**Background**

We are a small robot builder. We supply showrooms, trade fairs and university labs with machines that people come to see move. They now ask for a full-size walking humanoid robot with two arms and working hands. It must also look finished when it stands still on a display stand. Staff without robotics training set it up and run several shows a day.

**Goals**

- Adult size: at least 1.5 m tall.
- March on the spot, balance on one leg, crouch (knees bend at least 120°), wave, grip and hand things over.
- 42 driven axes, fingers included, to suit our motion software.
- Carry 3 kg in each hand at full reach, with at least 0.65 m from shoulder to fingertips.
- Run for 2 hours at an average of 350 W from its own 48 V battery.
- Let one person change the battery between shows within 10 minutes, using hand tools.

**Constraints**

- Volume is 50 a year. This is a premium product: looks and reliability come before cost, but the volume pays for few special tools.
- On its stand it passes a door 0.8 m wide and 2.0 m high. It must not tip when leaned 10° in any direction.
- Without the stand it weighs at most 80 kg.
- No circuit may exceed 60 V DC, even while the robot brakes itself.
- Someone standing behind it can stop it, and the drives lose power within 2 s. It must then keep its posture, with the load in its hands.
- Venues hang it from a hoist while it walks. Their slings end in shackles with 12 mm pins.
- It works indoors at 10 to 35 °C, near the public. Moving machinery and wiring are covered as far as the joints allow.
- It sees and hears its visitors without visible instruments on the face.

The designer's answer:

**What one leg and a full hand ask**

I start with mass, because every torque follows from it. My budget is 93 kg with the stand, 62 kg of that the robot. The links as I size them add up to about 72 kg, so I calculate with 72.

Standing on one leg loads the hip's sideways axis most. The hips lie 120 mm from the middle and a leg weighs 19.3 kg. The trunk and arms ask 33.4 × 9.81 × 0.12 and the free leg 19.3 × 9.81 × 0.24, together 85 N m.

In a crouch with flat feet I let the shins lean 50° forward, which puts the knees 277 × sin 50° = 212 mm ahead of the ankles. With 31.5 kg a side acting over the ankles that is 66 N m, or 72 with full hands. A straight leg held out level asks about 33 N m at the hip.

In the hand, 3 kg acts 640 mm from the shoulder: 19 N m. The arm's own 5.5 kg adds about 13.

**Heavy hips, light shins**

The obvious place for the knee drive is the knee. Its motor, gears, bearing and brake alone weigh 2.7 kg. Hung 430 mm below the hip they would add 2.7 × 0.43² = 0.5 kg m² to every step. I put the drive at the top of the thigh, face to face with the hip pitch drive, and work the knee through a 50 mm crank and a long rod. Crank and lever form a parallelogram, so the knee gets the drive's full torque over all 135°. The price is rod force. At both ends of travel the crank is 22° off dead centre, and the peak 206 N m becomes 206 / (0.05 × sin 22°) = 11 kN.

That force sizes the knee. The crank is 42CrMo4, in one piece with its 20 mm pin, and six fitted dowels tie it to the drive. The upper bush sees 11,000 / (20 × 10) = 55 MPa. Two 6204 bearings share the force at 5.5 kN each, against a static rating near 6.6. That is tight. The thigh is a box of two 11 mm plates and two webs in 7075, with dowels that line up the knee bores.

The ankle needs two axes. One drive per axis would leave pitch with a single small motor. I stack two drives in the shin, and their rods both pull on the heel, so they add for pitch and oppose for roll. A 42 mm lever on a 28 mm crank gives 2 × 1.5 × 22 = 66 N m of pitch. That ratio is the lowest in the travel. It holds the weight 93 mm ahead of the ankle, and the 144 N m peak covers the toes at 162 mm. Roll gets 44 N m, enough for 62 mm sideways on a sole that is 56 mm to each side. The drives lie fore and aft: drive, crank and ball joint are 89 mm long, and the shin is 88 wide outside.

**Twenty-one drives on one pattern**

Waist, legs and arms down to the elbow take 21 drives, or 1,050 a year. That is enough to turn my own housings round bought motors, gears, bearings and brakes. There are five sizes in one layout. Each has a crossed roller bearing at the output, so a link needs no second support, and a hollow shaft for cable.

Most use strain wave gears at 80 or 100 to 1, for their short length. Hip pitch and knee are different, because they take the shock of each footfall. A motor's inertia is felt times the ratio squared, so a planetary set of 25 to 1 makes the same rotor feel 16 times lighter than 100 to 1 would. It needs a large 130 mm motor: 3.1 × 25 × 0.93 = 72 N m. The round covers on the thighs come from that.

The rated torques against the needs:

- Hip roll: 87 against 85, or 92 with full hands.
- Hip pitch: 72 against 33 with a leg held out, and at most 65 in a 120° crouch with full hands, the hips 192 mm behind the ankles.
- Knee: 72 against 72 with full hands, so nothing to spare.
- Shoulder: 34 against 32.
- Arm yaw and elbow: 22 against 16.
- Hip yaw and waist: 42. With both arms out and loaded, about 8 kg m², the waist turns 45° in 0.8 s.

**Arms, wrists and head**

The shoulder's first axis rises 20° outward. With a level axis, an arm held straight out would lie along it and lose a direction of movement. Now that happens 20° above level.

Each wrist has three axes, and so does the neck. One gimbal serves all three places, with bought servos. At the wrist, 3 kg acts 135 mm from the axes: 4.0 N m, plus about 0.6 for the hand, against 5 rated. The hands are bought, with six self-locking actuators each. That makes 12 leg axes, 14 in the arms, 12 in the hands, 3 in the neck and 1 in the waist: 42.

**Frames and skins for fifty a year**

Castings would need patterns or dies for dozens of shapes, so limb frames are milled from 7075. The torso is two laser-cut 5 mm plates of 6061 with milled cross members between them. Skins are sintered in PA12, which needs no tools, and most are painted. Most walls are about 2 to 2.3 mm, with pillars that reach back to the frame, and most screws enter from the back or sides. The visor is clear resin with a smoke tint, so camera and microphones hide behind the face.

**Power, cable and stopping**

The battery holds 48 × 20 = 960 Wh. A show of 2 hours takes 700, and a pack of 15 Ah, with 720, would have no reserve for ageing. The fourth string of 13 cells costs 1 kg and 20 mm of depth. Worn to four fifths, the pack still gives 768 Wh. It slides in from the back onto a floating connector. Above 57 V a chopper sends braking energy to a resistor. Two fans cool the computers. Their 95 W warm the air by about 10 K even at half the fans' free flow.

One trunk runs down each limb. It passes most joints above knee and elbow through the drives' hollow shafts. In the hip its cores lie loose, bent no tighter than 10 mm, so that each twists by itself. At the elbow the trunk hangs in a loop between two clips, and some of it shows there.

The stop button on the back tells the computer to set both feet down and close the brakes. After 1.5 s two contactors in series cut the drives. All 21 brakes close without power and hold more than the rated torque. Two lugs behind the neck take the hoist.

**Order of work**

Each drive is built and tested first. The waist drive goes onto the pelvis beam, and the legs, built from the hip down, slide into it. Torso base and back plate follow, then arms and neck, then the front plate and the computers. The trunk's skins close last. Two tapered pins under the pelvis then find the stand's holes as the hoist lowers the robot. A drive's cover, board and encoders come off from its back.

**Against the brief**

- Height: met, 1,700 mm. Door: met, 600 mm wide and 1,710 high on the stand.
- Axes: met, 42.
- March, wave and hand-over: speed is met, as the knee's 90° in 0.7 s averages 129° a second of its 390; balance and grip are to be tested.
- Crouch: the knee's travel is met, 135°. With flat feet, 120° puts the ankles at their limit and needs the arms held forward for balance; to be tested. Torque is open too: the knees need 66 of their 72 N m, or all 72 with full hands, before brakes and covers add weight. They need a longer motor, and the room for it between the thighs has to be found.
- Reach: met, about 750 mm.
- 3 kg a hand: met at the elbow, 16 of 22 N m. Not yet sure at shoulder and wrist: 32 of 34 and 4.6 of 5 leave under a tenth to spare on estimated weights, and the shoulder's sum has yet to take in the wrist brakes. If weighing bears out no margin, both need stronger drives. The fingers' hold on 3 kg is to be tested. I estimate that the upper arm's bar sags 2.6 mm; to be tested.
- One leg: not assured in torque even empty-handed, with only 2 N m to spare at the hip on an estimated mass; balance is to be tested. With both hands full the hip roll drive needs 92 N m, above its 87 rating but far below its 200 peak. It can step like that, not pose for long. So the roll drive must become stronger, and the room for that has to be found.
- Mass: met by the sum, 72 kg against 80, though 72 is 10 over my own budget; the brakes, covers and stronger drives to come must fit into the other 8; to be weighed.
- Running time: met by the sum, 960 / 350 = 2.7 h when new and 768 / 350 = 2.2 h when worn to four fifths; to be tested. The cell maker's figures tell after how many charges a pack is that worn and must be replaced. I go no larger: each kilogram more would take 9.81 × 0.12 = 1.2 N m from the hip's 2 to spare, and 9.81 × 0.212 / 2 = 1.0 from each knee, which has none to spare with full hands.
- Battery change: to be tested. Door and pack have four screws each.
- Below 60 V: to be tested in hard braking. The chopper acts at 57 V.
- Stop within 2 s: met, 1.5 s.
- Posture after a stop: met for legs, waist and arms to the elbow. Missed at wrists and neck, which have no brakes, so a loaded hand can droop. Their nine servos must be ordered with brakes that close without power; whether the gimbals have room for them, and what the added weight leaves of the 2 N m to spare at shoulder and hip and asks of the knees, which have none, has to be worked out. The finger drives are self-locking, because fingers that can be pushed open would let the load go; their grip without power is to be tested. A robot stopped in mid-step can also topple, so it walks only on the hoist rope.
- Tipping: about 13° backward, the worst way, from an estimated centre of mass; to be tested.
- Shackles: met, 13 mm eyes for 12 mm pins. Whether lugs, screws and neck deck bear the jerk when the robot falls into the rope has to be worked out, then proved under load.
- Indoor heat: to be tested on the drives, which have no fans.
- Cover: missed in places. Parts of the ankles' cranks and rods show at the back of the shins, and cable shows at the inner elbows, behind the knees and in front of the ankles. A stiff cover behind each shin must keep fingers out of the cranks and rods, and stretch sleeves must hide the cable; their room over the full travel has to be worked out.
- Hidden sensing: no instrument stands on the face. The view through the visor, and hearing from inside the closed head, are to be tested.
- Several shows a day: to be tried with untrained staff; the life of gears, bearings and twisting cores has to be calculated.
- Cost: not costed.

**Limp wrists, open ankles**

The model that follows does not yet have the brakes in wrists and neck, the covers and sleeves, or the stronger drives for hip roll and knee. No robot goes to a venue before these are put right and the grip without power is tested.

design.py (build123d, millimetres) builds the pieces and their assembly, and ends with product, the parts list, where each made piece names the folder of its shop programs. Part 1 of 6:

FILE: design.py
"""Full-size bipedal humanoid robot with 42 driven axes, on its display stand. +x is its left, -y its front."""
import functools
import math
from bisect import bisect
from collections import defaultdict
from dataclasses import dataclass
from itertools import accumulate

from build123d import *


X, Y, Z = Vector(1, 0, 0), Vector(0, 1, 0), Vector(0, 0, 1)


def polar(radius, angle):
    return radius * math.cos(math.radians(angle)), radius * math.sin(math.radians(angle))


def seat(origin, back, clock):
    """The place of a drive: middle of its output face, the way to its cover, the way to its dowel."""
    return Plane(origin, x_dir=clock, z_dir=back).location


# ---- Skeleton: heights above the floor, distances from the middle
FLOOR_Z = 10  # top of the stand's plate
ANKLE_Y, ANKLE_Z = 10, 78
KNEE_Y, KNEE_Z = 15, 355
LEG_X = 113  # middle of shin and foot
KNEE_DRIVE_X, KNEE_DRIVE_Z = 95, 745
HIP_PITCH_X, HIP_PITCH_Z = 128, 785
HIP_X, HIP_YAW_Z = 120, 882
HIP_ROLL_Y, HIP_ROLL_Z = 64, 935
WAIST_Z = 1047
SHOULDER_X, SHOULDER_Z, SHOULDER_TILT = 195, 1400, 20
SHOULDER_REACH, SHOULDER_ROLL_Y = 52, -38  # output faces of the pitch and roll drives from where their axes cross
ARM_X, ARM_SPLAY = 236, 1.2
ARM_YAW_Z = 1215
ELBOW_X, ELBOW_Z = 30, 1150
WRIST_Z = 895
NECK_Z = 1525

# ---- Metric screws: pitch, clearance hole, head diameter, low head's height, counterbore
METRIC = {2: (0.4, 2.4, 3.8, 1.3, 4.3), 2.5: (0.45, 2.9, 4.5, 1.6, 5.2), 3: (0.5, 3.4, 5.5, 2, 6.5), 4: (0.7, 4.5, 7, 2.8, 7.6),
          5: (0.8, 5.5, 8.5, 3.5, 9.2), 6: (1, 6.6, 10, 4, 11), 8: (1.25, 9, 13, 5, 14), 10: (1.5, 11, 16, 6, 17)}
LENGTHS = (4, 5, 6, 8, 10, 12, 14, 16, 18, 20, 22, 25, 30, 35, 40, 45, 50, 55)
TAPPING_D, TAPPING_L, TAPPING_PILOT = 2.9, 13, 2.3  # thread-forming screw for the nylon shells
LEAD_IN = 0.4  # chamfer on seats and spigots
SLIP, PRESS, BOND = 0.04, 0.02, 0.05  # on diameter: play of a pilot, grip of a press fit, gap for retaining compound
SNUG = 0.02  # on diameter: play of a gear's pilot, and of a bearing ring that slides or is bonded
NIP = 0.15  # a bearing housing and a leg drive's hub end this short, so that the screws clamp the output bearing, which is made 0 to 0.12 under its width


# ---- Joint drives. Each lies along z, output face on z = 0, cover toward +z.
@dataclass(frozen=True)
class Connector:
    name: str
    w: float
    length: float
    socket_h: float
    plug_h: float
    amps: int  # for good; twice that for ten seconds


@dataclass(frozen=True)
class Board:
    name: str
    d: float
    bore: float  # for the cable tube
    pcd: float  # two M2.5
    plug: Connector
    socket_r: float
    t: float = 1.6
    film: float = 0.5
    room: float = 4  # for its parts
    lid: float = 3.9

    screws = property(lambda b: bolt_circle(b.pcd, 2, 0, 90))
    pilot = property(lambda b: b.d + 1)  # centres the cover on the motor housing
    window_r = property(lambda b: b.socket_r - b.plug.w / 2 - 1)
    leads = property(lambda b: Vector(*polar(b.d / 2 - 6.5, 135)))  # where phases and brake come up
    brake_leads = property(lambda b: b.leads - X * 2.6)


@dataclass(frozen=True)
class Bearing:
    name: str
    bore: float
    d: float
    w: float
    grams: float = 0

    seat = property(lambda b: b.d + SNUG)


@dataclass(frozen=True)
class Spindle:
    """What two or three sizes of drive share along their axis."""
    name: str
    front: Bearing
    rear: Bearing
    neck: float  # passes the reducer's output
    seat: float  # of the wave generator or sun, and of the brake disc
    tube_d: float
    pilot: float  # on the output face

    land = property(lambda s: s.seat + 2)  # under the shaft seal
    tube_bore = property(lambda s: s.tube_d - 1)
    thread = property(lambda s: s.rear.bore - 1)  # for the rotor's encoder hub


@dataclass(frozen=True)
class WaveSet:
    """The faces of a strain wave cup set as it is sold; its wave generator is the rigid plug, bored for the shaft."""
    name: str
    boss_d: float
    boss_t: float
    wall: float  # of the cup and its diaphragm
    od: float  # of the circular spline, which has twelve holes
    pcd: float
    m: float


@dataclass(frozen=True)
class Drive:
    name: str
    spindle: Spindle
    board: Board
    rating: tuple  # N m for good (motor x ratio x 0.7 strain wave, 0.93 planetary) and for a moment, degrees a second
    hub_d: float
    hub_t: float
    out_pcd: float
    out_m: float
    dowel: float
    gear_pcd: float
    gear_m: float
    gear_count: int
    gear_pilot: float  # bore of the flexspline or carrier
    roller: tuple  # crossed roller bearing: bore, outside, width, rollers' circle, grams
    ratio: int
    wave: WaveSet  # None for a planetary set
    gear_d: float
    gear_l: float
    gear_grams: float
    ring_t: float
    od: float
    pcd: float
    m: float
    tie: tuple  # two screws that keep a loose drive together: size, length, bite
    body_d: float
    flange_t: float
    motor: tuple  # stator outside, stack, length over windings, stator bore, rotor bore, bare rim, N m, grams
    brake: tuple  # diameter, length, N m, grams
    nose: tuple = None  # diameter and end of a slim front, where the drive is mounted from the front
    sunk: float = 1.5  # how far the clamp ring or planet carrier reaches into the output bearing
    coil_gap: float = 2  # from the reducer to the windings
    dowel_l: float = 6

    gear_z = property(lambda d: d.hub_t + d.roller[2])
    base_z = property(lambda d: d.gear_z - d.sunk)  # where the hub ends
    cup_z = property(lambda d: d.gear_z + CLAMP_T + CLAMP_LAND if d.wave else d.gear_z)
    front_z = property(lambda d: d.base_z + (-GEAR_GAP if d.wave else PILOT_H) - d.spindle.front.w)  # the rotor's floating bearing
    motor_z = property(lambda d: d.cup_z + d.gear_l)
    teeth_end = property(lambda d: d.motor_z - GEAR_GAP)
    input_z = property(lambda d: d.teeth_end - (d.ring_t if d.wave else PLANET_WIDTHS[1]))
    ring_z = property(lambda d: d.motor_z - d.ring_t)
    joint_z = property(lambda d: d.ring_z - 2.5 * d.wave.m if d.wave else d.ring_z)  # where the bearing housing ends
    flange_z = property(lambda d: d.motor_z + GREASE_WALL_T if d.wave else d.motor_z)  # where the motor housing seats
    flange_d = property(lambda d: d.od + 2 if d.wave else d.od)
    mount_z = property(lambda d: d.motor_z + d.flange_t)
    grease_wall_d = property(lambda d: d.wave.od if d.wave else round(d.gear_d) + 6)
    overhang = property(lambda d: (d.motor[2] - d.motor[1]) / 2)
    stack_z = property(lambda d: d.motor_z + d.overhang + d.coil_gap)
    rotor_z = property(lambda d: d.stack_z - 1)
    wall_z = property(lambda d: max(d.stack_z + d.motor[1] + d.overhang + 1, d.rotor_z + DRUM_W + 0.5 + d.brake[1]))
    bearing_end = property(lambda d: d.wall_z + d.spindle.rear.w)
    back_z = property(lambda d: d.bearing_end + MAGNET_FOOT + MAGNET_T + READ_H - d.board.film)
    board_top = property(lambda d: d.back_z + d.board.film + d.board.t)
    tube_end = property(lambda d: d.board_top + READ_H + TUBE_GRIP)
    length = property(lambda d: d.board_top + d.board.room + d.board.lid)
    dowel_depth = property(lambda d: d.dowel_l / 2 + 2)
    dowels = property(lambda d: bolt_circle(d.out_pcd, 1, 0) if d.wave else bolt_circle(d.out_pcd + 2, DRIVE_SCREWS, 0))


TRUNK_PLUG, LEG_PLUG = Connector("Trunk", 5.6, 12, 4.2, 3.6, 15), Connector("Leg", 8, 18, 5, 4.6, 40)
SMALL_BOARD, LARGE_BOARD = Board("Small", 51, 8, 43, TRUNK_PLUG, 21.2), Board("Large", 72, 12, 63, LEG_PLUG, 30)
SLIM = Spindle("Small", Bearing("sealed ball bearing MR128", 8, 12, 3.5, 1), Bearing("sealed ball bearing 6700", 10, 15, 4, 1.9), neck=8.8, seat=12, tube_d=6, pilot=14)
STOUT = Spindle("Large", Bearing("BEARING 6801", 12, 21, 5), Bearing("BEARING 6802", 15, 24, 5), neck=14, seat=17, tube_d=10, pilot=20)
TUBE_BEARING = Bearing("sealed ball bearing 6704", 20, 27, 4, 5.9)
ARM = Drive("Arm drive", SLIM, SMALL_BOARD, (22, 48, 300), hub_d=41, hub_t=5, out_pcd=35, out_m=3, dowel=2, gear_pcd=19.5, gear_m=4, gear_count=8, gear_pilot=11,
            roller=(30, 55, 10, 42.1, 120), ratio=100, wave=WaveSet("short cup set 17", 27.2, 1.7, 0.25, 60, 54, 3), gear_d=43.2, gear_l=12.5, gear_grams=100, ring_t=5,
            od=70, pcd=65, m=3, tie=(2, 20, 3.3), body_d=55, flange_t=5, motor=(50, 10, 18, 36, 29, 1.6, 0.32, 130), brake=(28, 12, 0.25, 38))
SHOULDER = Drive("Shoulder drive", SLIM, SMALL_BOARD, (34, 80, 240), hub_d=51, hub_t=5, out_pcd=45, out_m=3, dowel=2, gear_pcd=24, gear_m=4, gear_count=9, gear_pilot=16,
                 roller=(40, 65, 10, 52, 160), ratio=100, wave=WaveSet("short cup set 20", 32, 2, 0.3, 70, 62, 3), gear_d=50.8, gear_l=14, gear_grams=130, ring_t=6,
                 od=80, pcd=75, m=3, tie=(2, 20, 3), body_d=65, flange_t=5, motor=(60, 10, 19, 43, 36, 1.8, 0.5, 194), brake=(35, 14, 0.4, 72), coil_gap=4)
HIP = Drive("Hip drive", STOUT, LARGE_BOARD, (42, 110, 300), hub_d=63, hub_t=6.5, out_pcd=56, out_m=4, dowel=3, gear_pcd=30, gear_m=5, gear_count=9, gear_pilot=20,
            roller=(50, 80, 13, 64.3, 270), ratio=80, wave=WaveSet("short cup set 25", 40, 2, 0.35, 85, 75, 4), gear_d=63.5, gear_l=17, gear_grams=240, ring_t=7,
            od=98, pcd=91.5, m=4, tie=(2.5, 25, 3.8), body_d=76, flange_t=5.5, motor=(70, 10, 20, 51, 42, 2, 0.75, 240), brake=(40, 14, 0.6, 90))
ROLL = Drive("Roll drive", STOUT, LARGE_BOARD, (87, 200, 210), hub_d=64, hub_t=8, out_pcd=56, out_m=5, dowel=3, gear_pcd=30, gear_m=6, gear_count=8, gear_pilot=20,
             roller=HIP.roller, ratio=100, wave=WaveSet("high-torque cup set 25", 40, 3, 0.35, 85, 75, 4), gear_d=63.5, gear_l=31.8, gear_grams=420, ring_t=10,
             od=98, pcd=91.5, m=4, tie=(2.5, 30, 3.8), body_d=76, flange_t=5.7, motor=(70, 18, 28, 51, 42, 2, 1.25, 386), brake=(40, 20, 1, 130))
LEG = Drive("Leg drive", STOUT, LARGE_BOARD, (72, 206, 390), hub_d=83, hub_t=5, out_pcd=58, out_m=6, dowel=6, gear_pcd=40, gear_m=6, gear_count=6, gear_pilot=28,
            roller=(70, 100, 13, 84.2, 350), ratio=25, wave=None, gear_d=89.6, gear_l=19.5, gear_grams=1100, ring_t=4,
            od=154, pcd=145, m=5, tie=(3, 14, 3), body_d=136, flange_t=5, motor=(130, 12, 22, 100, 84, 3, 3.1, 900), brake=(72, 14, 3.2, 340), nose=(108, 22), sunk=6, coil_gap=1, dowel_l=12)
DRIVES = (ARM, SHOULDER, HIP, ROLL, LEG)
DRIVE_SCREWS, SPLINE_SCREWS = 6, 12  # on each bolt circle; on a circular spline's
# The planetary set has two stages of 1 + 128 / 32 = 5 in one ring, module 0.7. Each has four planets of 48 teeth, evenly spaced: (32 + 128) / 4 = 40.
SUN_D, PLANETS, PLANET_WIDTHS, CARRIER_BASE_T, CARRIER_T, GEAR_GAP = 22.4, 4, (9, 4), 8, 2.5, 0.5
SUN_FLATS = 15.2  # across the six flats that drive the first sun; the press fit on the lands between them takes up the lash
HUB_PROUD, PILOT_H, SEAL_SECTION, SEAL_W, SEAL_SQUEEZE, DRUM_W, DOWEL_L, BRAKE_FLAT, LEAD_HOLE = 1, 2, 3, 3, 0.35, 4, 6, 0.7, 7.8
CLAMP_T, CLAMP_LAND, CUP_ROOM = 1.5, 0.5, 1  # the clamp ring's rim, its land under the cup's boss, and the room round the cup
GREASE_WALL_T, SEAL_LEDGE, SPRING_ROOM, SPRING_FREE, BEARING_LIP, COVER_LIP = 1.2, 0.5, 0.8, 1, 0.8, 1
MAGNET_D, MAGNET_BORE, MAGNET_T, MAGNET_FOOT, READ_R, READ_H = 29, 17, 1.2, 1.5, 11.25, 1.4  # encoder rings; radius of their chips, and their height over the board
ROTOR_HUB_H, ROTOR_HUB_FLATS, FINE_PITCH, OUTPUT_HUB_H, TUBE_GRIP = 3.8, 16, 0.5, 5.3, 4.1  # the rings' hubs
ROTOR_THREAD_L = ROTOR_HUB_H - BEARING_LIP - 2 * FINE_PITCH
SET_SCREW_M, SET_SCREW_L, SET_SCREW_Z, SET_SCREW_ANGLES = 2, 4, 3, (45, -45)
CORE_D, PAIR_D, CORE_BEND, CORE_LEAN = 3.1, 1.6, 10, 1  # the leg trunk's two power cores and its CAN pair; their least radius, and their place off a tube's axis
TONGUE_W, TONGUE_R, TONGUE_DROP, TIE_SLOT, TIE_R, TIE_W, TIE_T = 2 * CORE_D + PAIR_D, 15, 1.5, 3, 23, 2.5, 1  # where a large cover holds the trunk


@dataclass(frozen=True)
class Servo:
    """Bought hollow-shaft servo actuator, laid out like a drive, with four M3 in each end."""
    name: str
    d: float
    length: float
    hub_d: float
    out_pcd: float
    pcd: float
    ratio: int
    rating: tuple
    grams: float
    back_pilot: float
    pilot: float = 13
    pilot_h: float = 1.5
    bore: float = 7


TWIST_SERVO = Servo("Twist servo", 52, 50, 36, 26, 42, 50, (7, 18, 720), 330, 20)
WRIST_SERVO = Servo("Gimbal servo", 40, 40, 28, 20, 30, 100, (5, 11, 480), 185, 11.5, 11.5)

# ---- Display stand
STAND_HALF, STAND_Y, STAND_CORNER = 300, (-330, 170), 100
POST_W, POST_DEPTH, POST_WALL, POST_CORNER, POST_Y = 120, 60, 3, 15, 125
SADDLE_HALF, SADDLE_T, STAND_PIN, STAND_PIN_X, STAND_PIN_SPAN = 94, 10, 8, 30, (-18, 12)

# ---- Pelvis and hips
BEAM_Y, BEAM_T, BEAM_HALF_H = HIP_ROLL_Y + ROLL.mount_z, 20, 50
HIP_RING_T, ROLL_FLANGE_T, ROLL_FLANGE_HALF, ROLL_LINK_HALF = 18, 12, 34, 47
YOKE_FLANGE_T, YOKE_T, YOKE_NECK_T, YOKE_TAIL, YOKE_GROOVE = 14, 10, 22, 84, 3
YOKE_NECK_FROM = (29.5, HIP_PITCH_Z + 11)  # ahead of and below this corner the knee crank passes

# ---- Thigh and knee
THIGH_PLATE_T, THIGH_FLOOR, KNEE_RELIEF, KNEE_RELIEF_R = 11, 3, 3, 84
OUTER_PLATE_X, INNER_PLATE_X = HIP_PITCH_X + LEG.nose[1] - THIGH_PLATE_T, KNEE_DRIVE_X - LEG.nose[1] + THIGH_PLATE_T  # the faces toward each other
# Two webs close the plates to a box: foot (y, z), lean backward, thickness, length, places of the screws along it
WEBS = {"Thigh web": ((14, 490), 9.5, 12, 205, (10, 68, 126, 184)), "Thigh brace": ((-66, 620), -3.7, 10, 125, (9, 44, 80, 116))}
WEB_DOWELS, WEB_RIM = {"Thigh web": (26, 160), "Thigh brace": (26,)}, 10  # dowels in both edges line up the plates' knee bores
WEB_X, WEB_HALF = (OUTER_PLATE_X + INNER_PLATE_X) / 2, (OUTER_PLATE_X - INNER_PLATE_X) / 2
WEB_AT = {name: Pos(0, *foot) * Rot(-lean, 0, 0) for name, (foot, lean, *_) in WEBS.items()}
# Crank and lever stay 22 degrees off dead centre at both ends of the range, where the rod carries 3.8 kN at the rated torque and 10.9 at the peak.
KNEE_CRANK, KNEE_CRANK_LEAN, KNEE_CRANK_T, CRANK_T, END_PLAY = 50, 25, 7, 8, 0.3
KNEE_LEVER = Vector(0, *polar(KNEE_CRANK, 90 + KNEE_CRANK_LEAN))
KNEE_ROD_X, KNEE_ROD_T, KNEE_ROD_FLAT, KNEE_EYE_W, KNEE_PIN, KNEE_BUSH = KNEE_DRIVE_X + KNEE_CRANK_T + END_PLAY, 10, 110, 20, 12, 14
CRANK_PIN, CRANK_BUSH, CRANK_CAP_T, CRANK_CAP_SPIGOT = 20, 23, 1.2, (11, 4)
CRANK_PIN_END = KNEE_CRANK_T + KNEE_ROD_T + 2 * END_PLAY
KNEE_PIN_HEAD, KNEE_PIN_SINK = 16, (5.5, 3)  # counterbores for its screw and its head
KNEE_AXLE, KNEE_BEARING_D, KNEE_BEARING_W, KNEE_BOSS = 20, 47, 14, 27  # bearing 6204
KNEE_SHIM_D, KNEE_SHIM_T, KNEE_PLAY = 28, 0.5, 0.1  # DIN 988; each knee's shims are picked for this end play

# ---- Shin, ankle and foot, from the middle of the leg, but for the ankle's fork
FORK_HALF, SHIN_HALF, SHIN_FRONT, SHIN_WEB_T, ANKLE_FORK = 27, 36, -38, 13, (14, 30)
ANKLE_DRIVE_Y, ANKLE_DRIVE_Z = 22.5, (285, 212)
ANKLE_CRANK, ANKLE_CRANK_RISE = 28, 19
BALL_D, BALL_W, BALL_BORE, ROD_END_L, ROD_D, ROD_BITE = 12, 12, 5, 27, 6, 9  # rod end for high misalignment
HEEL_BALL = Vector(28, ANKLE_Y + 41, ANKLE_Z + 9)  # a lever of 42 against the crank's 28
CROSS_HALF, CROSS_PLAY, ANKLE_PIN, ANKLE_BUSH, LUG_T = 13, 0.1, 10, 12, 8
SOLE_T, FOOT_PLATE_T, FORCE_SENSOR_D, FORCE_SENSOR_H, ANKLE_BASE_T = 4, 8, 70, 20, 8
FOOT_Z = FLOOR_Z + SOLE_T
SENSOR_Z = FOOT_Z + FOOT_PLATE_T
SOLE_PLAN = [(54, -152, 30), (56, -95, 120), (48, -25, 150), (57, 80, 34)]
FOOT_PLAN = [(47, -144, 28), (48, -95, 120), (41, -25, 150), (48, 72, 30)]

# ---- Torso frame and what it carries
FRAME_HALF, FRAME_T = 42, 5
BASE_HALF, BASE_T, SHELF_Z, SHELF_HALF, SHELF_T, DECK_HALF, DECK_T, SHOULDER_RING_T = 60, 12, 1120, 74, 8, 52, 8, 10
BATTERY_W, BATTERY_H, BATTERY_Y = 150, 165, (-40, 86)
BATTERY_Z = SHELF_Z + SHELF_T
COMPUTER_W, COMPUTER_H, COMPUTER_T, COMPUTER_Z = 110, 90, 36, (1210, 1322)
POWER_BOARD_W, POWER_BOARD_H, POWER_BOARD_T, POWER_BOARD_Z, POWER_BOARD_HOLES, SPACER_H = 130, 72, 2, 1336, (118, 60), 6
POWER_BOARD_AT = seat((0, FRAME_HALF - SPACER_H, POWER_BOARD_Z), -Y, X)
PORTS = {"inlet": (16, -26), "legs": (-36, -26), "left arm": (50, -4), "right arm": (-50, -4), "neck": (-50, 14), "converter": (45, 14), "perception": (16, 14),
         "motion": (5, 29), "resistor": (48, -18), "relay": (42, 30), "fan": (-44, 30), "lights": (-29, 30)}
FAN_SIDE, FAN_T, FAN_PITCH, FAN_BORE, FAN_X, FAN_Y, FAN_Z = 40, 28, 32, 36, 68.5, 80, 1417
FIN_H, DUCT_WALL, DUCT_MOUTH_Z, DUCT_TABS_Z = 18, 1.5, 1170, (1266, 1380)
HOIST_X, HOIST_T, HOIST_EYE, HOIST_EYE_D, HOIST_EYE_R = 34, 10, (110, 1432), 13, 14
DOCK_HALF, DOCK_H, DOCK_Y, DOCK_NOSE = 22, 18, -20, 10
STOP_Z, BACK_Y, INLET_Z, PANEL_X = 1317, 106, 1250, {"Stop button": 0, "Reset button": 36, "Power button": -36, "Charging socket": -60}
PANEL_HALF, PANEL_H, PANEL_T, PANEL_HOLE, STANDOFF_FLATS = 73, 34, 4, 16.3, 7
STANDOFF_L = BACK_Y - PANEL_T - FRAME_HALF - FRAME_T

# ---- Cables and the holes that they pass
# A trunk is a loose bundle of fine-stranded ETFE cores (150 C): two for power, and twisted pairs. Power cores, each with what it carries for good:
# main lead one of 10 mm2 (90 A); body trunk 6 mm2 (65 A); leg trunk 4 mm2 (48 A); arm and ankle trunk 1 mm2 (18 A); lead 0.5 mm2 (11 A)
MAIN_D, BODY_TRUNK_D, LEG_TRUNK_D, ARM_TRUNK_D, LEAD_D, DATA_D, CABLE_WAY = 5.2, 7.6, 6.2, 3.5, 2.5, 6.5, 9
BACK_WAYS, FRONT_WAYS, CONVERTER_WAYS = [(74, 1332), (-74, 1332)], [(-80, 1268), (-80, 1290)], [(-10, 1101), (32, 1106)]
RELAY_WAYS, PANEL_WAYS = [(26, 1090), (-26, 1090), (8, 1102), (22, 1104)], [(72, 1308), (-72, 1308)]
CLIP_X, CLIP_H, LINE_FUSE_L, WEB_FITTINGS = 94, 4.5, 36, (("Ankle fuse", 110), ("Cable clip", 10))
HIP_WAY, KNEE_WAYS, IMU_WAY, SHIN_WAY, SHIN_WAY_D = (14, 703), [(22, 665), (6, 663)], (24, 62), (-19, 323), 7
TRUNK_INSERT_T = 5
P_CLIP_D, P_CLIP_W, P_CLIP_T, P_CLIP_REACH = ARM_TRUNK_D, 10, 1.2, 10

# ---- Arms, from the arm's own axis, but for the elbow
ARM_RING_T, ARM_FLANGE_T, ELBOW_RING_T, ELBOW_NECK, FOREARM_DECK_T = 10, 7, 7, 28, 10
UPPER_FLANGE_T, UPPER_ARM_T, UPPER_RING_T = 11, 17.5, 15
FOREARM_STRAP_T, FOREARM_HALF, FOREARM_BAR, FOREARM_BAR_HALF, FOREARM_STRAP_END = 8, 22, (19, 35.5), 18, ELBOW_Z - 62
SHOULDER_NECK, SHOULDER_WAY, SHOULDER_DOWEL = 42, 8.2, 3
ROLL_X = SHOULDER_X - ARM_X

# ---- Gimbal of the wrists and the neck, from where its axes cross
FORK_H, FORK_BRIDGE_T, FORK_LEG, FORK_LEG_HALF, PITCH_SERVO_Z, SLEEVE_SCREW_Z = 90, 8, (29.5, 35.2), 7, 55, 32
GIMBAL_CRANK, GIMBAL_T, GIMBAL_LINK_T, GIMBAL_PIN, GIMBAL_PIN_M, GIMBAL_EYE, TRUNNION, TRUNNION_BUSH = 18, 4, 3, 7, 5, 5.8, 5, 7
BRACKET_T, BRACKET_DROP, BRACKET_FLANGE_T, BRACKET_D, HAND_PCD = 5, 41, 6, 46, 36  # hand flange: four M3 on 36
SERVO_HALF = WRIST_SERVO.length / 2
GIMBAL_LINK_X = SERVO_HALF + GIMBAL_T + 0.3
FOREARM_DECK_Z = WRIST_Z + FORK_H + TWIST_SERVO.length
DECK_Z = NECK_Z - FORK_H - TWIST_SERVO.length - DECK_T
HAND_Z, HEAD_PLATE_Z, HEAD_PLATE_T, HEAD_PLATE_Y = WRIST_Z - BRACKET_DROP, NECK_Z + BRACKET_DROP, 6, (-68, 56)

# ---- Hand
KNUCKLE_X, KNUCKLE_Z, FINGERS_Y, FINGER_W = 7, 702, (-30, -10, 10, 30), 16
THUMB_X, THUMB_Y, THUMB_Z = -20, -31, 778

# ---- Skins. Rows run along the limb
WALL, POST_D, GROOVE, GROOVE_DEPTH, SHELL_GAP = 2.3, 9.5, 1, 0.7, 0.5
# z, half width, front, back, fullness
HEAD_ROWS = [(1495, 18, -84, -52, 0.56), (1501, 35, -88, -20, 0.6), (1512, 48, -91, 22, 0.63), (1544, 63, -96, 64, 0.62), (1586, 74, -99, 88, 0.59), (1626, 78, -99, 96, 0.57),
             (1659, 74, -91, 91, 0.56), (1685, 57, -71, 72, 0.55), (1702, 33, -42, 43, 0.55), (1708, 16, -20, 21, 0.55), (1710, 4, -5, 5, 0.55)]
VISOR_EDGE, VISOR_Y = [(29, 1530, 24), (49, 1580, 300), (66, 1641, 60), (86, 1680), (86, 1730)], 14
NECK_D, NECK_SPAN = 76, (1483, 1520)
# z, middle facet's half width and front, second crease x and y, half width, where the side starts, back
CHEST_ROWS = [(1101, 68, -94, 105, -68, 121, -36, 97), (1120, 68, -99, 114, -70, 134, -34, 102), (1150, 68, -103, 110, -76, 129, -38, 105), (1185, 70, -109, 101, -83, 119, -42, 106),
              (1222, 70, -104, 94, -83, 114, -44, 106), (1260, 61, -114, 95, -85, 118, -46, 106), (1295, 52, -123, 99, -86, 122, -50, 106), (1364, 60, -119, 104, -83, 123, -54, 106),
              (1428, 68, -105, 107, -70, 124, -46, 96), (1452, 70, -95, 106, -61, 121, -36, 84), (1468, 70, -66, 97, -44, 110, -24, 60), (1477, 66, -38, 80, -27, 90, -15, 36), (1480, 60, -18, 68, -14, 74, -8, 20)]
CHEST_ARCH = [(122, 1080), (88, 1130, 60), (62, 1147, 30)]
CHEST_PANEL = [(88, 1224, 36), (93, 1300, 300), (101, 1370, 300), (105, 1468, 14)]
NECKLINE, NECKLINE_RIM = [(38, -91, 24), (49.5, -20, 60), (49.5, 53, 40)], 4
CHEST_HEM = [(124, 1080), (122, 1128, 20), (96, 1172, 40), (68, 1181, 30)]
DOOR_EDGE, DOOR_Z = [(93, 1100), (93, 1188, 10), (78, 1203, 10), (78, 1233, 10), (93, 1248, 10), (93, 1299, 8)], 1122
FLANK_Y, FLANK_HALF, FLANK_Z = 15, 41, (1196, 1292)
CHEST_SEAM_Y, CHEST_SLOT_Z, CHEST_LINES_Z = 4, 1224, ((1302, 1328), (1407, 1433))
# z, half widths below and above, face y
LIGHTS = {"Collar light": (1444, 15, 21, -100), "Chest light": (1290, 21, 16, -123), "Waist light": (1142, 28, 32, -94)}
LIGHT_H, LIGHT_DEPTH = 6, 9
# z, half width, half depth
WAIST_ROWS, WAIST_SEAM_Y = [(1038, 109, 90), (1060, 100, 86), (1097, 106, 89), (1160, 112, 93)], 8
# as the chest's, and the half width at the back
PELVIS_ROWS = [(871, 48, -101, 160, -62, 174, -30, 175, 172), (930, 70, -107, 162, -64, 176, -30, 177, 175), (968, 84, -109, 160, -66, 176, -30, 177, 164), (986, 88, -108, 154, -66, 168, -28, 173, 146),
               (1022, 73, -103, 126, -60, 140, -24, 145, 98), (1036, 66, -96, 112, -58, 126, -22, 112, 84)]
PELVIS_EDGE, PELVIS_SEAM_Y, PELVIS_RETURN_Y = [(46, 860), (89, 988, 6), (190, 963), (190, 860)], 34, -60
PELVIS_BADGE, PELVIS_NOTCH = [(37, 890, 10), (65, 985, 14), (46, 1021, 10)], [(39, 1032, 2), (47, 1040)]
PELVIS_BORDER = [(46, 877, 12), (87, 990), (100, 990), (100, 860)]
HIP_COVER_R, HIP_COVER_Y = 54, (-55, 50)
HIP_FACET = Vector(34, HIP_COVER_Y[0], 915), Vector(6, -8, 3.5)  # its lower tip, and the way that it faces
# z, inner and outer side, front, back
THIGH_ROWS, THIGH_R = [(385, 68, 160, -52, 22), (480, 67, 165, -66, 39), (620, 65, 170, -82, 67), (700, 64, 170, -85, 79)], 81
KNEE_CHEEK_X = 78
THIGH_JOINT = [(-100, 832), (-50, 832), (40, 715), (100, 715), (100, 900), (-100, 900)]  # the crown behind the disc is bonded on, for the printer's room
THIGH_TILT = Rot(28, 0, 0)  # the shell lies across that room's diagonal
THIGH_PANEL = [(0, 505), (71, 505), (KNEE_CHEEK_X - 1, 494), (86, 494, 6), (94, 530, 60), (98, 832, 7), (153, 832, 7), (157, 900), (0, 900)]
DISC_R, DISC_X, DISC_RIBS, DISC_PCD, DOME_X, DOME_RIB_W = 92, (170, 199, 213), 100, 173, (10.5, 36, 78), 21
# z, half width, front, back
SHIN_ROWS = [(135, 34, -36, 46), (170, 38.6, -47, 49), (200, 40.2, -50, 51), (270, 42, -52, 52), (325, 44, -52, 52), (366, 44, -50, 52)]
SHIN_BACK, SHIN_NOTCH, SHIN_ARCH = 24, [(33, 321.5, 24), (36, 380)], [(27, 130), (22, 140, 6)]
KNEE_CAP_EDGE = [(28.5, 322, 20), (28.5, 354), (24.5, 357), (24.5, 365), (28.5, 368), (28.5, 420)]
# y, half width at the sole and on top, top
SHOE_ROWS = [(-152, 30, 22, 38), (-146, 44, 34, 44), (-120, 55, 42, 53), (-80, 54, 39, 69), (-45, 49, 35, 86), (0, 50, 44, 84), (40, 55, 46, 76), (68, 51, 38, 66), (80, 34, 24, 56)]
TOE_CAP_Y, HEEL_CAP_Y = -116, 46
# y, radius of the shoulder cap, half width of the arm
UPPER_ARM_ROWS = [(-54, 24, 12), (-52, 33, 19), (-48, 40, 28), (-42, 43.3, 34), (-26, 44, 40), (0, 44.3, 43), (24, 44, 40), (38, 42, 34), (45, 38, 27), (50, 31, 19), (52, 22, 12)]
UPPER_ARM_END, UPPER_ARM_SEAM_Y, SHOULDER_SLOT, ARM_RIM, ARM_RIM_H = 1207, 6, (-3.5, 22), 1, 6
# z, half width, half depth, fullness
FOREARM_ROWS = [(958, 38.3, 38.3, 0.56), (975, 39, 39, 0.6), (1032, 40.5, 40, 0.78), (1090, 42.5, 40, 0.9), (1148, 42.5, 40, 0.92)]
CUFF_ROWS = [(886, 38.5, 38, 0.68), (933, 38.5, 38, 0.66), (956, 38.3, 38, 0.6)]

RANGES = {"waist": (-90, 90), "hip roll": (-20, 45), "hip yaw": (-45, 45), "hip pitch": (-90, 90), "knee": (0, 135), "ankle pitch": (-50, 25), "ankle roll": (-25, 25),
          "shoulder pitch": (-170, 170), "shoulder roll": (-10, 150), "arm yaw": (-150, 150), "elbow": (-110, 25),
          "wrist twist": (-113, 113), "wrist pitch": (-60, 60), "wrist roll": (-45, 45), "neck twist": (-70, 70), "neck pitch": (-30, 30), "neck roll": (-20, 20),
          "finger": (-25, 65), "thumb swing": (0, 90), "thumb bend": (0, 60)}
TRAVEL = 150

# ---- Where the drives sit
WAIST_AT = seat((0, 0, WAIST_Z), -Z, -Y)
HIP_ROLL_AT = seat((0, HIP_ROLL_Y, HIP_ROLL_Z), Y, X)  # these two from the hip's own middle
HIP_YAW_AT = seat((0, 0, HIP_YAW_Z), Z, -Y)
HIP_FRAME, SHIN_FRAME = Pos(HIP_X, 0, 0), Pos(LEG_X, 0, 0)
HIP_PITCH_AT = seat((HIP_PITCH_X, 0, HIP_PITCH_Z), X, -Z)
KNEE_DRIVE_AT = seat((KNEE_DRIVE_X, 0, KNEE_DRIVE_Z), -X, KNEE_LEVER)
ANKLE_AT = [seat((0, ANKLE_DRIVE_Y, z), -Y, (s, 0, math.tan(math.radians(ANKLE_CRANK_RISE)))) for s, z in zip((1, -1), ANKLE_DRIVE_Z)]
SHOULDER_FRAME = Pos(SHOULDER_X, 0, SHOULDER_Z) * Rot(0, -SHOULDER_TILT, 0)
ARM_FRAME = Pos(SHOULDER_X, 0, SHOULDER_Z) * Rot(0, -ARM_SPLAY, 0) * Pos(-ROLL_X, 0, -SHOULDER_Z)
SHOULDER_PITCH_AT = seat((-SHOULDER_REACH, 0, 0), -X, Z)  # these two in the shoulder's frame
SHOULDER_ROLL_AT = seat((0, SHOULDER_ROLL_Y, 0), Y, X)
ARM_YAW_AT = seat((0, 0, ARM_YAW_Z), Z, X)  # these two in the arm's frame
ELBOW_AT = seat((ELBOW_X, 0, ELBOW_Z), -X, -Z)
# A case is turned against its hub where a frame's rail or bar must stay clear of its screws, or to bring its plugs to the trunk.
CASE_TURN = defaultdict(Location, {"hip pitch": Rot(0, 0, 180), "arm yaw": Rot(0, 0, 30), "outer ankle crank": Rot(0, 0, 120 - ANKLE_CRANK_RISE), "inner ankle crank": Rot(0, 0, ANKLE_CRANK_RISE - 120)})
ANKLE_CASES = [at * CASE_TURN[f"{name} ankle crank"] for name, at in zip(("outer", "inner"), ANKLE_AT)]
ARM_YAW_CASE = ARM_YAW_AT * CASE_TURN["arm yaw"]
LEG_TRUNK_JOINTS = ("hip roll", "hip yaw", "hip pitch")
WRIST_FRAME, NECK_FRAME = Pos(0, 0, WRIST_Z), Pos(0, 0, NECK_Z) * Rot(0, 180, 0)
TWIST_AT, PITCH_SERVO_AT, ROLL_SERVO_AT = seat((0, 0, FORK_H), Z, X), seat((SERVO_HALF, 0, PITCH_SERVO_Z), -X, Y), seat((0, -SERVO_HALF, 0), Y, X)


# ======== Features that many pieces share ========
ADD, CUT, KEEP = Mode.ADD, Mode.SUBTRACT, Mode.INTERSECT
FAR = 400  # past any piece


def across(axis, at):
    """The sketch plane square to an axis: (y, z) on x, (x, z) on y, (x, y) on z."""
    return {"x": Plane.YZ.offset(at), "y": Plane.XZ.offset(-at), "z": Plane.XY.offset(at)}[axis]


def bolt_circle(pcd, count, z, start=0):
    return [Vector(*polar(pcd / 2, start + 360 * k / count), z) for k in range(count)]


def both(half):
    """Corners of a symmetric outline from those of one side."""
    return [*half, *[(-c[0], *c[1:]) for c in reversed(half) if c[0]]]


def pair(*points):
    return [Vector(s * x, y, z) for x, y, z in points for s in (1, -1)]


def image(v):
    return Vector(-v.X, v.Y, v.Z)


def spot(at, point):
    return (at * Pos(Vector(point))).position


def heading(at, way):
    return spot(at, way) - at.position


def chain(bends):
    """A closed wire through bends (start, middle, end), joined by straight lines."""
    edges = []
    for (a, mid, b), following in zip(bends, bends[1:] + bends[:1]):
        if (b - a).length > 1e-6:
            edges.append(Edge.make_three_point_arc(a, mid, b))
        if (following[0] - b).length > 1e-6:
            edges.append(Edge.make_line(b, following[0]))
    return Wire(edges)


def outline(corners):
    """A closed outline through corners (u, v) or (u, v, radius)."""
    bends, points = [], [Vector(*c[:2]) for c in corners]
    for k, (c, p) in enumerate(zip(corners, points)):
        a, b = (points[k - 1] - p).normalized(), (points[(k + 1) % len(points)] - p).normalized()
        if len(c) < 3:
            bends.append((p, p, p))
            continue
        half = math.radians(a.get_angle(b)) / 2
        bends.append((p + a * (c[2] / math.tan(half)), p + (a + b).normalized() * (c[2] / math.sin(half) - c[2]), p + b * (c[2] / math.tan(half))))
    return chain(bends)


def belt(circles):
    """The outline that a belt takes anticlockwise round circles (u, v, radius); a negative radius is a hollow."""
    normals = []
    for (u0, v0, r0), (u1, v1, r1) in zip(circles, circles[1:] + circles[:1]):
        normals.append(math.degrees(math.atan2(v1 - v0, u1 - u0) - math.acos((r0 - r1) / math.hypot(u1 - u0, v1 - v0))))
    bends = []
    for k, (u, v, r) in enumerate(circles):
        a, b = normals[k - 1], normals[k]
        turn = (b - a) % 360 if r > 0 else -((a - b) % 360)
        bends.append(tuple(Vector(u, v) + Vector(*polar(r, a + turn * f)) for f in (0, 0.5, 1)))
    return chain(bends)


def oblong(u0, u1, v0, v1, radius=0):
    return outline([(u, v, radius) if radius else (u, v) for u, v in ((u0, v0), (u1, v0), (u1, v1), (u0, v1))])


def prism(axis, low, high, wire):
    return Solid.extrude(across(axis, low) * Face(wire), {"x": X, "y": Y, "z": Z}[axis] * (high - low))


def slab(axis, low, high, wire, mode=ADD):
    """Extrudes an outline along an axis."""
    extrude(across(axis, low) * Face(wire), high - low, dir={"x": X, "y": Y, "z": Z}[axis], mode=mode)


def bosses(points, way, d, length, mode=ADD):
    with Locations(*[Plane(Vector(p), z_dir=way).location for p in points]):
        Cylinder(d / 2, length, align=(Align.CENTER, Align.CENTER, Align.MIN), mode=mode)


def holes(points, way, d, depth):
    bosses(points, way, d, depth, CUT)


def lead_in(point, way, d):
    with Locations(Plane(point, z_dir=way).location):
        Cone(d / 2 + LEAD_IN, d / 2, LEAD_IN, align=(Align.CENTER, Align.CENTER, Align.MIN), mode=CUT)


def blind_threads(points, way, m, depth):
    holes(points, way, m, depth)
    holes(points, way, m - METRIC[m][0], depth + 2 * METRIC[m][0])


def broken(corners):
    """Points (radius, z) of a turned section from corners (diameter, z) or (diameter, z, chamfer)."""
    points, out = [Vector(c[0] / 2, c[1]) for c in corners], []
    for k, (c, p) in enumerate(zip(corners, points)):
        out += [p + (q - p).normalized() * c[2] for q in (points[k - 1], points[(k + 1) % len(points)])] if len(c) > 2 else [p]
    return [(p.X, p.Y) for p in out]


def turned(corners, mode=ADD):
    """Revolves a section about z."""
    revolve(Plane.XZ * Face(outline(broken(corners))), Axis.Z, mode=mode)


def ring_section(bore, d, low, high):
    return [(bore, low), (d, low), (d, high), (bore, high)]


def thread(m, start, end, male=False):
    return {"male": male, "d": m, "pitch": METRIC[m][0], "from": list(start), "to": list(end)}


@dataclass
class Screws:
    """A set of like screws: where their heads bear, the way they point, what they pass, and how far they may bite."""
    m: float
    seats: list
    way: Vector
    grip: float
    bite: float
    sink: float = 0
    kind: str = "ISO4762"

    length = property(lambda s: TAPPING_L if s.kind == "TAPPING" else max(n for n in LENGTHS if n <= s.grip + s.bite + 1e-6))
    mouths = property(lambda s: [Vector(p) + s.way * s.grip for p in s.seats])
    name = property(lambda s: {"ISO4762": f"Screw M{s.m}x{s.length}", "DIN7984": f"Low screw M{s.m}x{s.length}", "TAPPING": "Shell screw"}[s.kind])

    def at(self, place):
        return Screws(self.m, [spot(place, p) for p in self.seats], heading(place, self.way), self.grip, self.bite, self.sink, self.kind)

    def mirrored(self):
        return Screws(self.m, [image(p) for p in self.seats], image(self.way), self.grip, self.bite, self.sink, self.kind)

    def clear(self):
        """Clearance holes and counterbores."""
        holes(self.seats, self.way, METRIC[self.m][1], self.grip)
        if self.sink:
            holes(self.seats, -self.way, METRIC[self.m][4], self.sink)

    def tap(self, through=0):
        if self.kind == "TAPPING":
            holes(self.mouths, self.way, TAPPING_PILOT, self.length - self.grip + 1)
        elif through:
            holes(self.mouths, self.way, self.m, through)
        else:
            blind_threads(self.mouths, self.way, self.m, self.length - self.grip + 2 * METRIC[self.m][0])

    def posts(self, behind=FAR, ahead=0):
        """Pillars in a shell, which run from the joint face to its wall."""
        return [Solid.make_cylinder(POST_D / 2, behind + ahead, Plane(p - self.way * behind, z_dir=self.way)) for p in self.mouths]


def make_screw(m, length, low=False):
    head_d, head_h = METRIC[m][2], METRIC[m][3] if low else m
    with BuildPart() as screw:
        turned([(0, -length), (m, -length, 0.12 * m), (m, 0), (head_d, 0), (head_d, head_h, 0.1 * m), (0, head_h)])
        with BuildSketch(Plane.XY.offset(head_h)):
            RegularPolygon(0.4 * m, 6, major_radius=False)
        extrude(amount=-0.55 * head_h, mode=CUT)
    return screw.part


def make_shell_screw():
    with BuildPart() as screw:
        turned([(0, -TAPPING_L), (0.6, -TAPPING_L), (TAPPING_D, 2.3 - TAPPING_L), (TAPPING_D, 0), (5.5, 0), (5.5, 2.4, 1), (0, 2.4)])
        with BuildSketch(Plane.XY.offset(2.4)):
            Rectangle(2.8, 0.7)
            Rectangle(0.7, 2.8)
        extrude(amount=-1.3, mode=CUT)
    return screw.part


def make_set_screw():
    with BuildPart() as screw:
        turned([(0, -SET_SCREW_L), (SET_SCREW_M, -SET_SCREW_L, LEAD_IN), (SET_SCREW_M, 0, 0.2), (0, 0)])
        with BuildSketch():
            RegularPolygon(0.45, 6, major_radius=False)
        extrude(amount=-1.5, mode=CUT)
    return screw.part


def make_ring(bore, d, width):
    """Washers, spacers and dowels, standing on z = 0."""
    with BuildPart() as ring:
        turned(ring_section(bore, d, 0, width))
    return ring.part


def make_bush(bore, seat_d, width):
    with BuildPart() as bush:
        turned([(bore, 0, 0.2), (seat_d + 2 * PRESS, 0, LEAD_IN), (seat_d + 2 * PRESS, width, LEAD_IN), (bore, width, 0.2)])
    return bush.part


def make_bearing_ring(bore, d, width, inner):
    """Balls, cage and shields count with the outer ring"""
    race = bore + 0.32 * (d - bore)
    return make_ring(bore, race, width) if inner else make_ring(race + 0.1, d, width)


def make_ball_bearing_ring(b, inner):
    """The row of balls is a rib on the outer ring, which runs in the inner ring's groove"""
    track, pitch, play = b.bore + 0.2 * (b.d - b.bore), (b.bore + b.d) / 2, 0.05 * inner
    with BuildPart() as ring:
        add(make_bearing_ring(b.bore, b.d, b.w, inner))
        turned(ring_section(track - 2 * play, pitch, b.w / 4 - play, 3 * b.w / 4 + play), CUT if inner else ADD)
    return ring.part


def other_hand(part):
    with BuildPart() as twin:
        add(part)
        mirror(about=Plane.YZ, mode=Mode.REPLACE)
    return twin.part


# ======== Joint drives ========
def output_screws(d, thick, low=False):
    """Hold a link of that thickness on the hub, heads sunk."""
    head, bite = METRIC[d.out_m][3] if low else d.out_m, 1.5 * d.out_m
    grip = max(n for n in LENGTHS if n <= min(thick - head, 16) + bite) - bite
    return Screws(d.out_m, bolt_circle(d.out_pcd, DRIVE_SCREWS, -grip, 30), Z, grip, bite, thick - grip, "DIN7984" if low else "ISO4762")


def mount_screws(d, thick):
    """Clamp both housings, and the spline carrier or ring gear between them, to a frame of that thickness."""
    if d.nose:
        return Screws(d.m, bolt_circle(d.pcd, DRIVE_SCREWS, d.mount_z, 30), -Z, d.mount_z - d.nose[1], thick)
    return Screws(d.m, bolt_circle(d.pcd, DRIVE_SCREWS, d.mount_z + thick, 30), -Z, thick + d.mount_z - d.joint_z, 1.5 * d.m + 5)


def tie_screws(d):
    m, length, bite = d.tie
    head = d.flange_z + bite - length
    return Screws(m, bolt_circle(d.wave.od + 5 if d.wave else d.pcd, 2, head), Z, length - bite, bite, head)


def gear_screws(d):
    """From inside the cup, through its boss and the clamp ring into the hub; or through the hub into the planet carrier."""
    if d.wave:
        head = d.cup_z + d.wave.boss_t
        return Screws(d.gear_m, bolt_circle(d.gear_pcd, d.gear_count, head), -Z, head - d.base_z, 2 * d.gear_m)
    bite = CARRIER_BASE_T - 0.5
    grip = max(n for n in LENGTHS if n <= d.base_z - d.gear_m + bite) - bite
    return Screws(d.gear_m, bolt_circle(d.gear_pcd, d.gear_count, d.base_z - grip), Z, grip, bite, d.base_z - grip)


def spline_screws(d):
    """Hold the grease wall and the circular spline in their carrier."""
    return Screws(d.wave.m, bolt_circle(d.wave.pcd, SPLINE_SCREWS, d.flange_z, 15), -Z, d.flange_z - d.ring_z, 1.6 * d.wave.m, kind="DIN7984")


def brake_screws(d):
    grip = d.spindle.rear.w - 1.4
    return Screws(2, bolt_circle(d.spindle.rear.d + (8 if d.spindle is SLIM else 12), 2, d.wall_z + grip), -Z, grip, 4.5, d.back_z - d.wall_z - grip)


def cover_screws(b):
    grip = b.film + b.t + b.room + b.lid - 2.5
    return Screws(2.5, [p + Z * grip for p in b.screws], -Z, grip, 5, b.lid)


def output_face(d, at, thick, low=False, way_in=None, fitted=False):
    """In a link: the pilot bore, which is also the cable's way, the dowel's hole and the screw holes. fitted: a reamed hole for each of the hub's dowels."""
    holes([at.position], heading(at, -Z), d.spindle.pilot, way_in or thick)
    lead_in(at.position, heading(at, -Z), d.spindle.pilot)
    if fitted:
        holes([spot(at, p) for p in d.dowels], heading(at, -Z), d.dowel, thick)
    else:
        holes([spot(at, d.dowels[0])], heading(at, -Z), d.dowel + 0.1, d.dowel_l / 2 + 1)
    output_screws(d, thick, low).at(at).clear()


def drive_seat(d, at, thick):
    """In a frame: the bore that centres a drive, and its bolt circle."""
    screws = mount_screws(d, thick).at(at)
    bore, z, way = (*d.nose, -Z) if d.nose else (d.body_d, d.mount_z, Z)
    holes([spot(at, (0, 0, z))], heading(at, way), bore, thick)
    lead_in(spot(at, (0, 0, z)), heading(at, way), bore)
    if d.nose:
        screws.tap(thick)
    else:
        holes(screws.seats, screws.way, METRIC[d.m][1], thick)


def bearing_housing_section(d):
    seal, bore, end = d.hub_d + 2 * SEAL_SECTION, d.roller[1], d.joint_z - NIP
    front = [(d.nose[0] - 4 * SLIP, HUB_PROUD, 1), (d.nose[0] - 4 * SLIP, d.nose[1]), (d.od, d.nose[1], LEAD_IN)] if d.nose else [(d.od + 1, HUB_PROUD, LEAD_IN)]
    return [(seal, HUB_PROUD, LEAD_IN), *front, (front[-1][0], end, LEAD_IN), (bore, end, LEAD_IN), (bore, d.hub_t), (seal, d.hub_t)]


def make_bearing_housing(d):
    with BuildPart() as housing:
        turned(bearing_housing_section(d))
        holes(bolt_circle(d.pcd, DRIVE_SCREWS, 0, 30), Z, METRIC[d.m][1] if d.nose else d.m - METRIC[d.m][0], d.joint_z)
        if not d.nose:
            holes(bolt_circle(d.pcd, DRIVE_SCREWS, d.joint_z, 30), -Z, d.m, 1.5 * d.m + 6.5)
        if d is SHOULDER:
            holes(cone_screws().mouths, Z, d.m, 7)
        tie_screws(d).clear()
    return housing.part


def spline_carrier_section(d):
    spigot, bore = d.roller[1] - SNUG, d.gear_d + 2 * CUP_ROOM
    return [(spigot - 6, d.gear_z), (spigot, d.gear_z, LEAD_IN), (spigot, d.joint_z), (d.od - SNUG, d.joint_z), (d.od - SNUG, d.flange_z, 0.3),
            (d.wave.od, d.flange_z, 0.3), (d.wave.od, d.ring_z), (bore, d.ring_z), (bore, d.gear_z + 1), (spigot - 6, d.gear_z + 1)]


def make_spline_carrier(d):
    """Its spigot clamps the output bearing's outer ring; its bore centres the circular spline and the grease wall, its rim the motor housing."""
    with BuildPart() as carrier:
        turned(spline_carrier_section(d))
        spline_screws(d).tap()
        holes(bolt_circle(d.pcd, DRIVE_SCREWS, d.joint_z, 30), Z, METRIC[d.m][1], d.flange_z - d.joint_z)
        tie_screws(d).clear()
    return carrier.part


def motor_housing_section(d):
    rear, body, stator = d.spindle.rear, d.body_d - SLIP, d.motor[0] + BOND
    ledge, stack_end, deck, lip = d.motor[0] - d.motor[5], d.stack_z + d.motor[1], d.board.pilot - SNUG, d.bearing_end + BEARING_LIP
    front = [(stator, d.flange_z, LEAD_IN), (d.od, d.flange_z, LEAD_IN)]
    if d.wave:  # a recess for the heads of the spline's screws, and a skirt over its carrier
        recess, floor, skirt = d.wave.pcd + METRIC[d.wave.m][2] + 0.5, d.flange_z + METRIC[d.wave.m][3] + 0.2, d.flange_z - PILOT_H
        front = [(stator, floor, LEAD_IN), (recess, floor), (recess, d.flange_z), (d.od, d.flange_z), (d.od, skirt, 0.3), (d.flange_d, skirt)]
    return [*front, (d.flange_d, d.mount_z, LEAD_IN), (body, d.mount_z), (body, d.wall_z + 3, 1), (deck, d.wall_z + 3), (deck, d.back_z, LEAD_IN),
            (MAGNET_D + 2, d.back_z), (MAGNET_D + 2, lip), (rear.d - 1.4, lip), (rear.d - 1.4, d.bearing_end),
            (rear.seat, d.bearing_end), (rear.seat, d.wall_z, LEAD_IN), (ledge, d.wall_z), (ledge, stack_end), (stator, stack_end)]


def make_motor_housing(d):
    with BuildPart() as housing:
        turned(motor_housing_section(d))
        holes(bolt_circle(d.pcd, DRIVE_SCREWS, d.flange_z, 30), Z, METRIC[d.m][1], d.flange_t)
        tie_screws(d).tap(d.flange_t)
        cover_screws(d.board).at(Pos(0, 0, d.back_z)).tap(d.back_z - d.wall_z)
        holes([d.board.leads + Z * d.wall_z], Z, LEAD_HOLE, d.back_z - d.wall_z)
        brake_screws(d).clear()
    return housing.part


def hub_section(d):
    """The cable tube stops on a shoulder, and the mouth before it is flared for the trunk."""
    s, journal, floor = d.spindle, d.roller[0], d.front_z - SPRING_ROOM
    end, top, spigot = d.base_z - NIP, d.base_z + PILOT_H, d.gear_pilot - SNUG
    back = [(journal, d.base_z, LEAD_IN), (s.front.seat, d.base_z, 0.3)] if d.wave else [(journal, end, LEAD_IN), (spigot, end), (spigot, top, 0.3), (s.front.seat, top, 0.3)]
    return [(s.tube_bore, -PILOT_H, 1.2), (s.pilot - SLIP, -PILOT_H, LEAD_IN), (s.pilot - SLIP, 0), (d.hub_d, 0, LEAD_IN), (d.hub_d, d.hub_t, LEAD_IN), (journal, d.hub_t), *back,
            (s.front.seat, floor), (s.tube_d - PRESS, floor, 0.3), (s.tube_d - PRESS, 0), (s.tube_bore, 0)]

def make_hub(d):
    thick = d.base_z if d.out_pcd < d.roller[0] else d.hub_t
    with BuildPart() as hub:
        turned(hub_section(d))
        if d.wave:
            gear_screws(d).tap()
        else:
            gear_screws(d).clear()
        output_screws(d, 10).tap(thick)
        holes(d.dowels, Z, d.dowel, thick if d.wave else d.dowel_depth)
    return hub.part


def clamp_ring_section(d):
    bore, spigot, rim, pilot = d.spindle.neck + 0.6, d.roller[0] - SNUG, d.roller[0] + 5, d.gear_pilot - SNUG
    land, top = d.cup_z - CLAMP_LAND, d.cup_z + d.wave.boss_t
    return [(bore, d.base_z), (spigot, d.base_z, LEAD_IN), (spigot, d.gear_z), (rim, d.gear_z), (rim, land, LEAD_IN), (d.wave.boss_d, land), (d.wave.boss_d, d.cup_z), (pilot, d.cup_z), (pilot, top, 0.3), (bore, top)]


def make_clamp_ring(d):
    """Centres the cup, and holds the output bearing's inner ring on the hub, which is faced to its own bearing for a nip of 0.02."""
    with BuildPart() as ring:
        turned(clamp_ring_section(d))
        gear_screws(d).clear()
    return ring.part


def rotor_shaft_section(d):
    s, drum = d.spindle, d.motor[4] - BOND
    nose, journal, gear_seat, bore, wide = s.front.bore - SNUG, s.rear.bore + PRESS / 2, s.seat + (3 if d.wave and s is STOUT else 2) * PRESS, s.tube_d + 0.4, s.tube_d + 0.8
    shoulder, gear, pilot_end, end = d.front_z + s.front.w, d.input_z - GEAR_GAP, d.bearing_end + BEARING_LIP, d.bearing_end + ROTOR_HUB_H
    return [(bore, d.front_z), (nose, d.front_z, 0.3), (nose, shoulder), (s.neck, shoulder), (s.neck, gear + 0.3), (gear_seat, gear + 0.3, 0.2), (gear_seat, d.teeth_end), (s.land, d.teeth_end, LEAD_IN),
            (s.land, d.rotor_z - 1), (drum + 2, d.rotor_z - 1), (drum + 2, d.rotor_z), (drum, d.rotor_z), (drum, d.rotor_z + DRUM_W, LEAD_IN),
            (s.seat - SLIP, d.rotor_z + DRUM_W), (s.seat - SLIP, d.wall_z, LEAD_IN), (journal, d.wall_z), (journal, pilot_end, 0.2), (s.thread, pilot_end), (s.thread, end, 0.3),
            (wide, end), (wide, d.teeth_end), (bore, d.teeth_end)]


def sun_flats():
    return outline([polar(SUN_FLATS / math.sqrt(3), angle) for angle in range(0, 360, 60)])


def make_rotor_shaft(d, flats=True):
    with BuildPart() as shaft:
        turned(rotor_shaft_section(d))
        if flats:  # the brake's hub slides onto two flats
            for side in (1, -1):
                slab("z", d.wall_z - d.brake[1], d.wall_z, oblong(side * (d.spindle.seat / 2 - BRAKE_FLAT - SLIP), side * d.spindle.seat, -d.spindle.seat, d.spindle.seat), CUT)
        if flats and not d.wave:
            extrude(across("z", d.teeth_end) * Face(Wire.make_circle(SUN_D / 2), [sun_flats()]), PLANET_WIDTHS[1] + GEAR_GAP, dir=-Z, mode=CUT)
        if d is LEG:
            holes(bolt_circle(54, 6, d.motor_z + 1), Z, 18, d.motor[2] / 2)  # lighten the drum
    return shaft.part


def make_cable_tube(d):
    return make_ring(d.spindle.tube_bore, d.spindle.tube_d, d.tube_end)


def make_roller_ring(d, inner):
    bore, outside, width, pitch = d.roller[:4]
    edge, track, mid, roller = (bore, pitch - 0.3, width / 2, width / 4) if inner else (outside, pitch + 0.3, width / 2, width / 4)
    with BuildPart() as ring:
        turned([(edge, 0, LEAD_IN), (track, 0), (track, mid - roller), (track + 2 * roller, mid), (track, mid + roller), (track, width), (edge, width, LEAD_IN)])
    return ring.part


def make_circular_spline(d):
    """Its teeth are drawn as a smooth face"""
    with BuildPart() as ring:
        turned([(d.gear_d + 0.2, d.ring_z), (d.wave.od, d.ring_z, LEAD_IN), (d.wave.od, d.motor_z, LEAD_IN), (d.gear_d + 0.2, d.motor_z)])
        spline_screws(d).clear()
    return ring.part
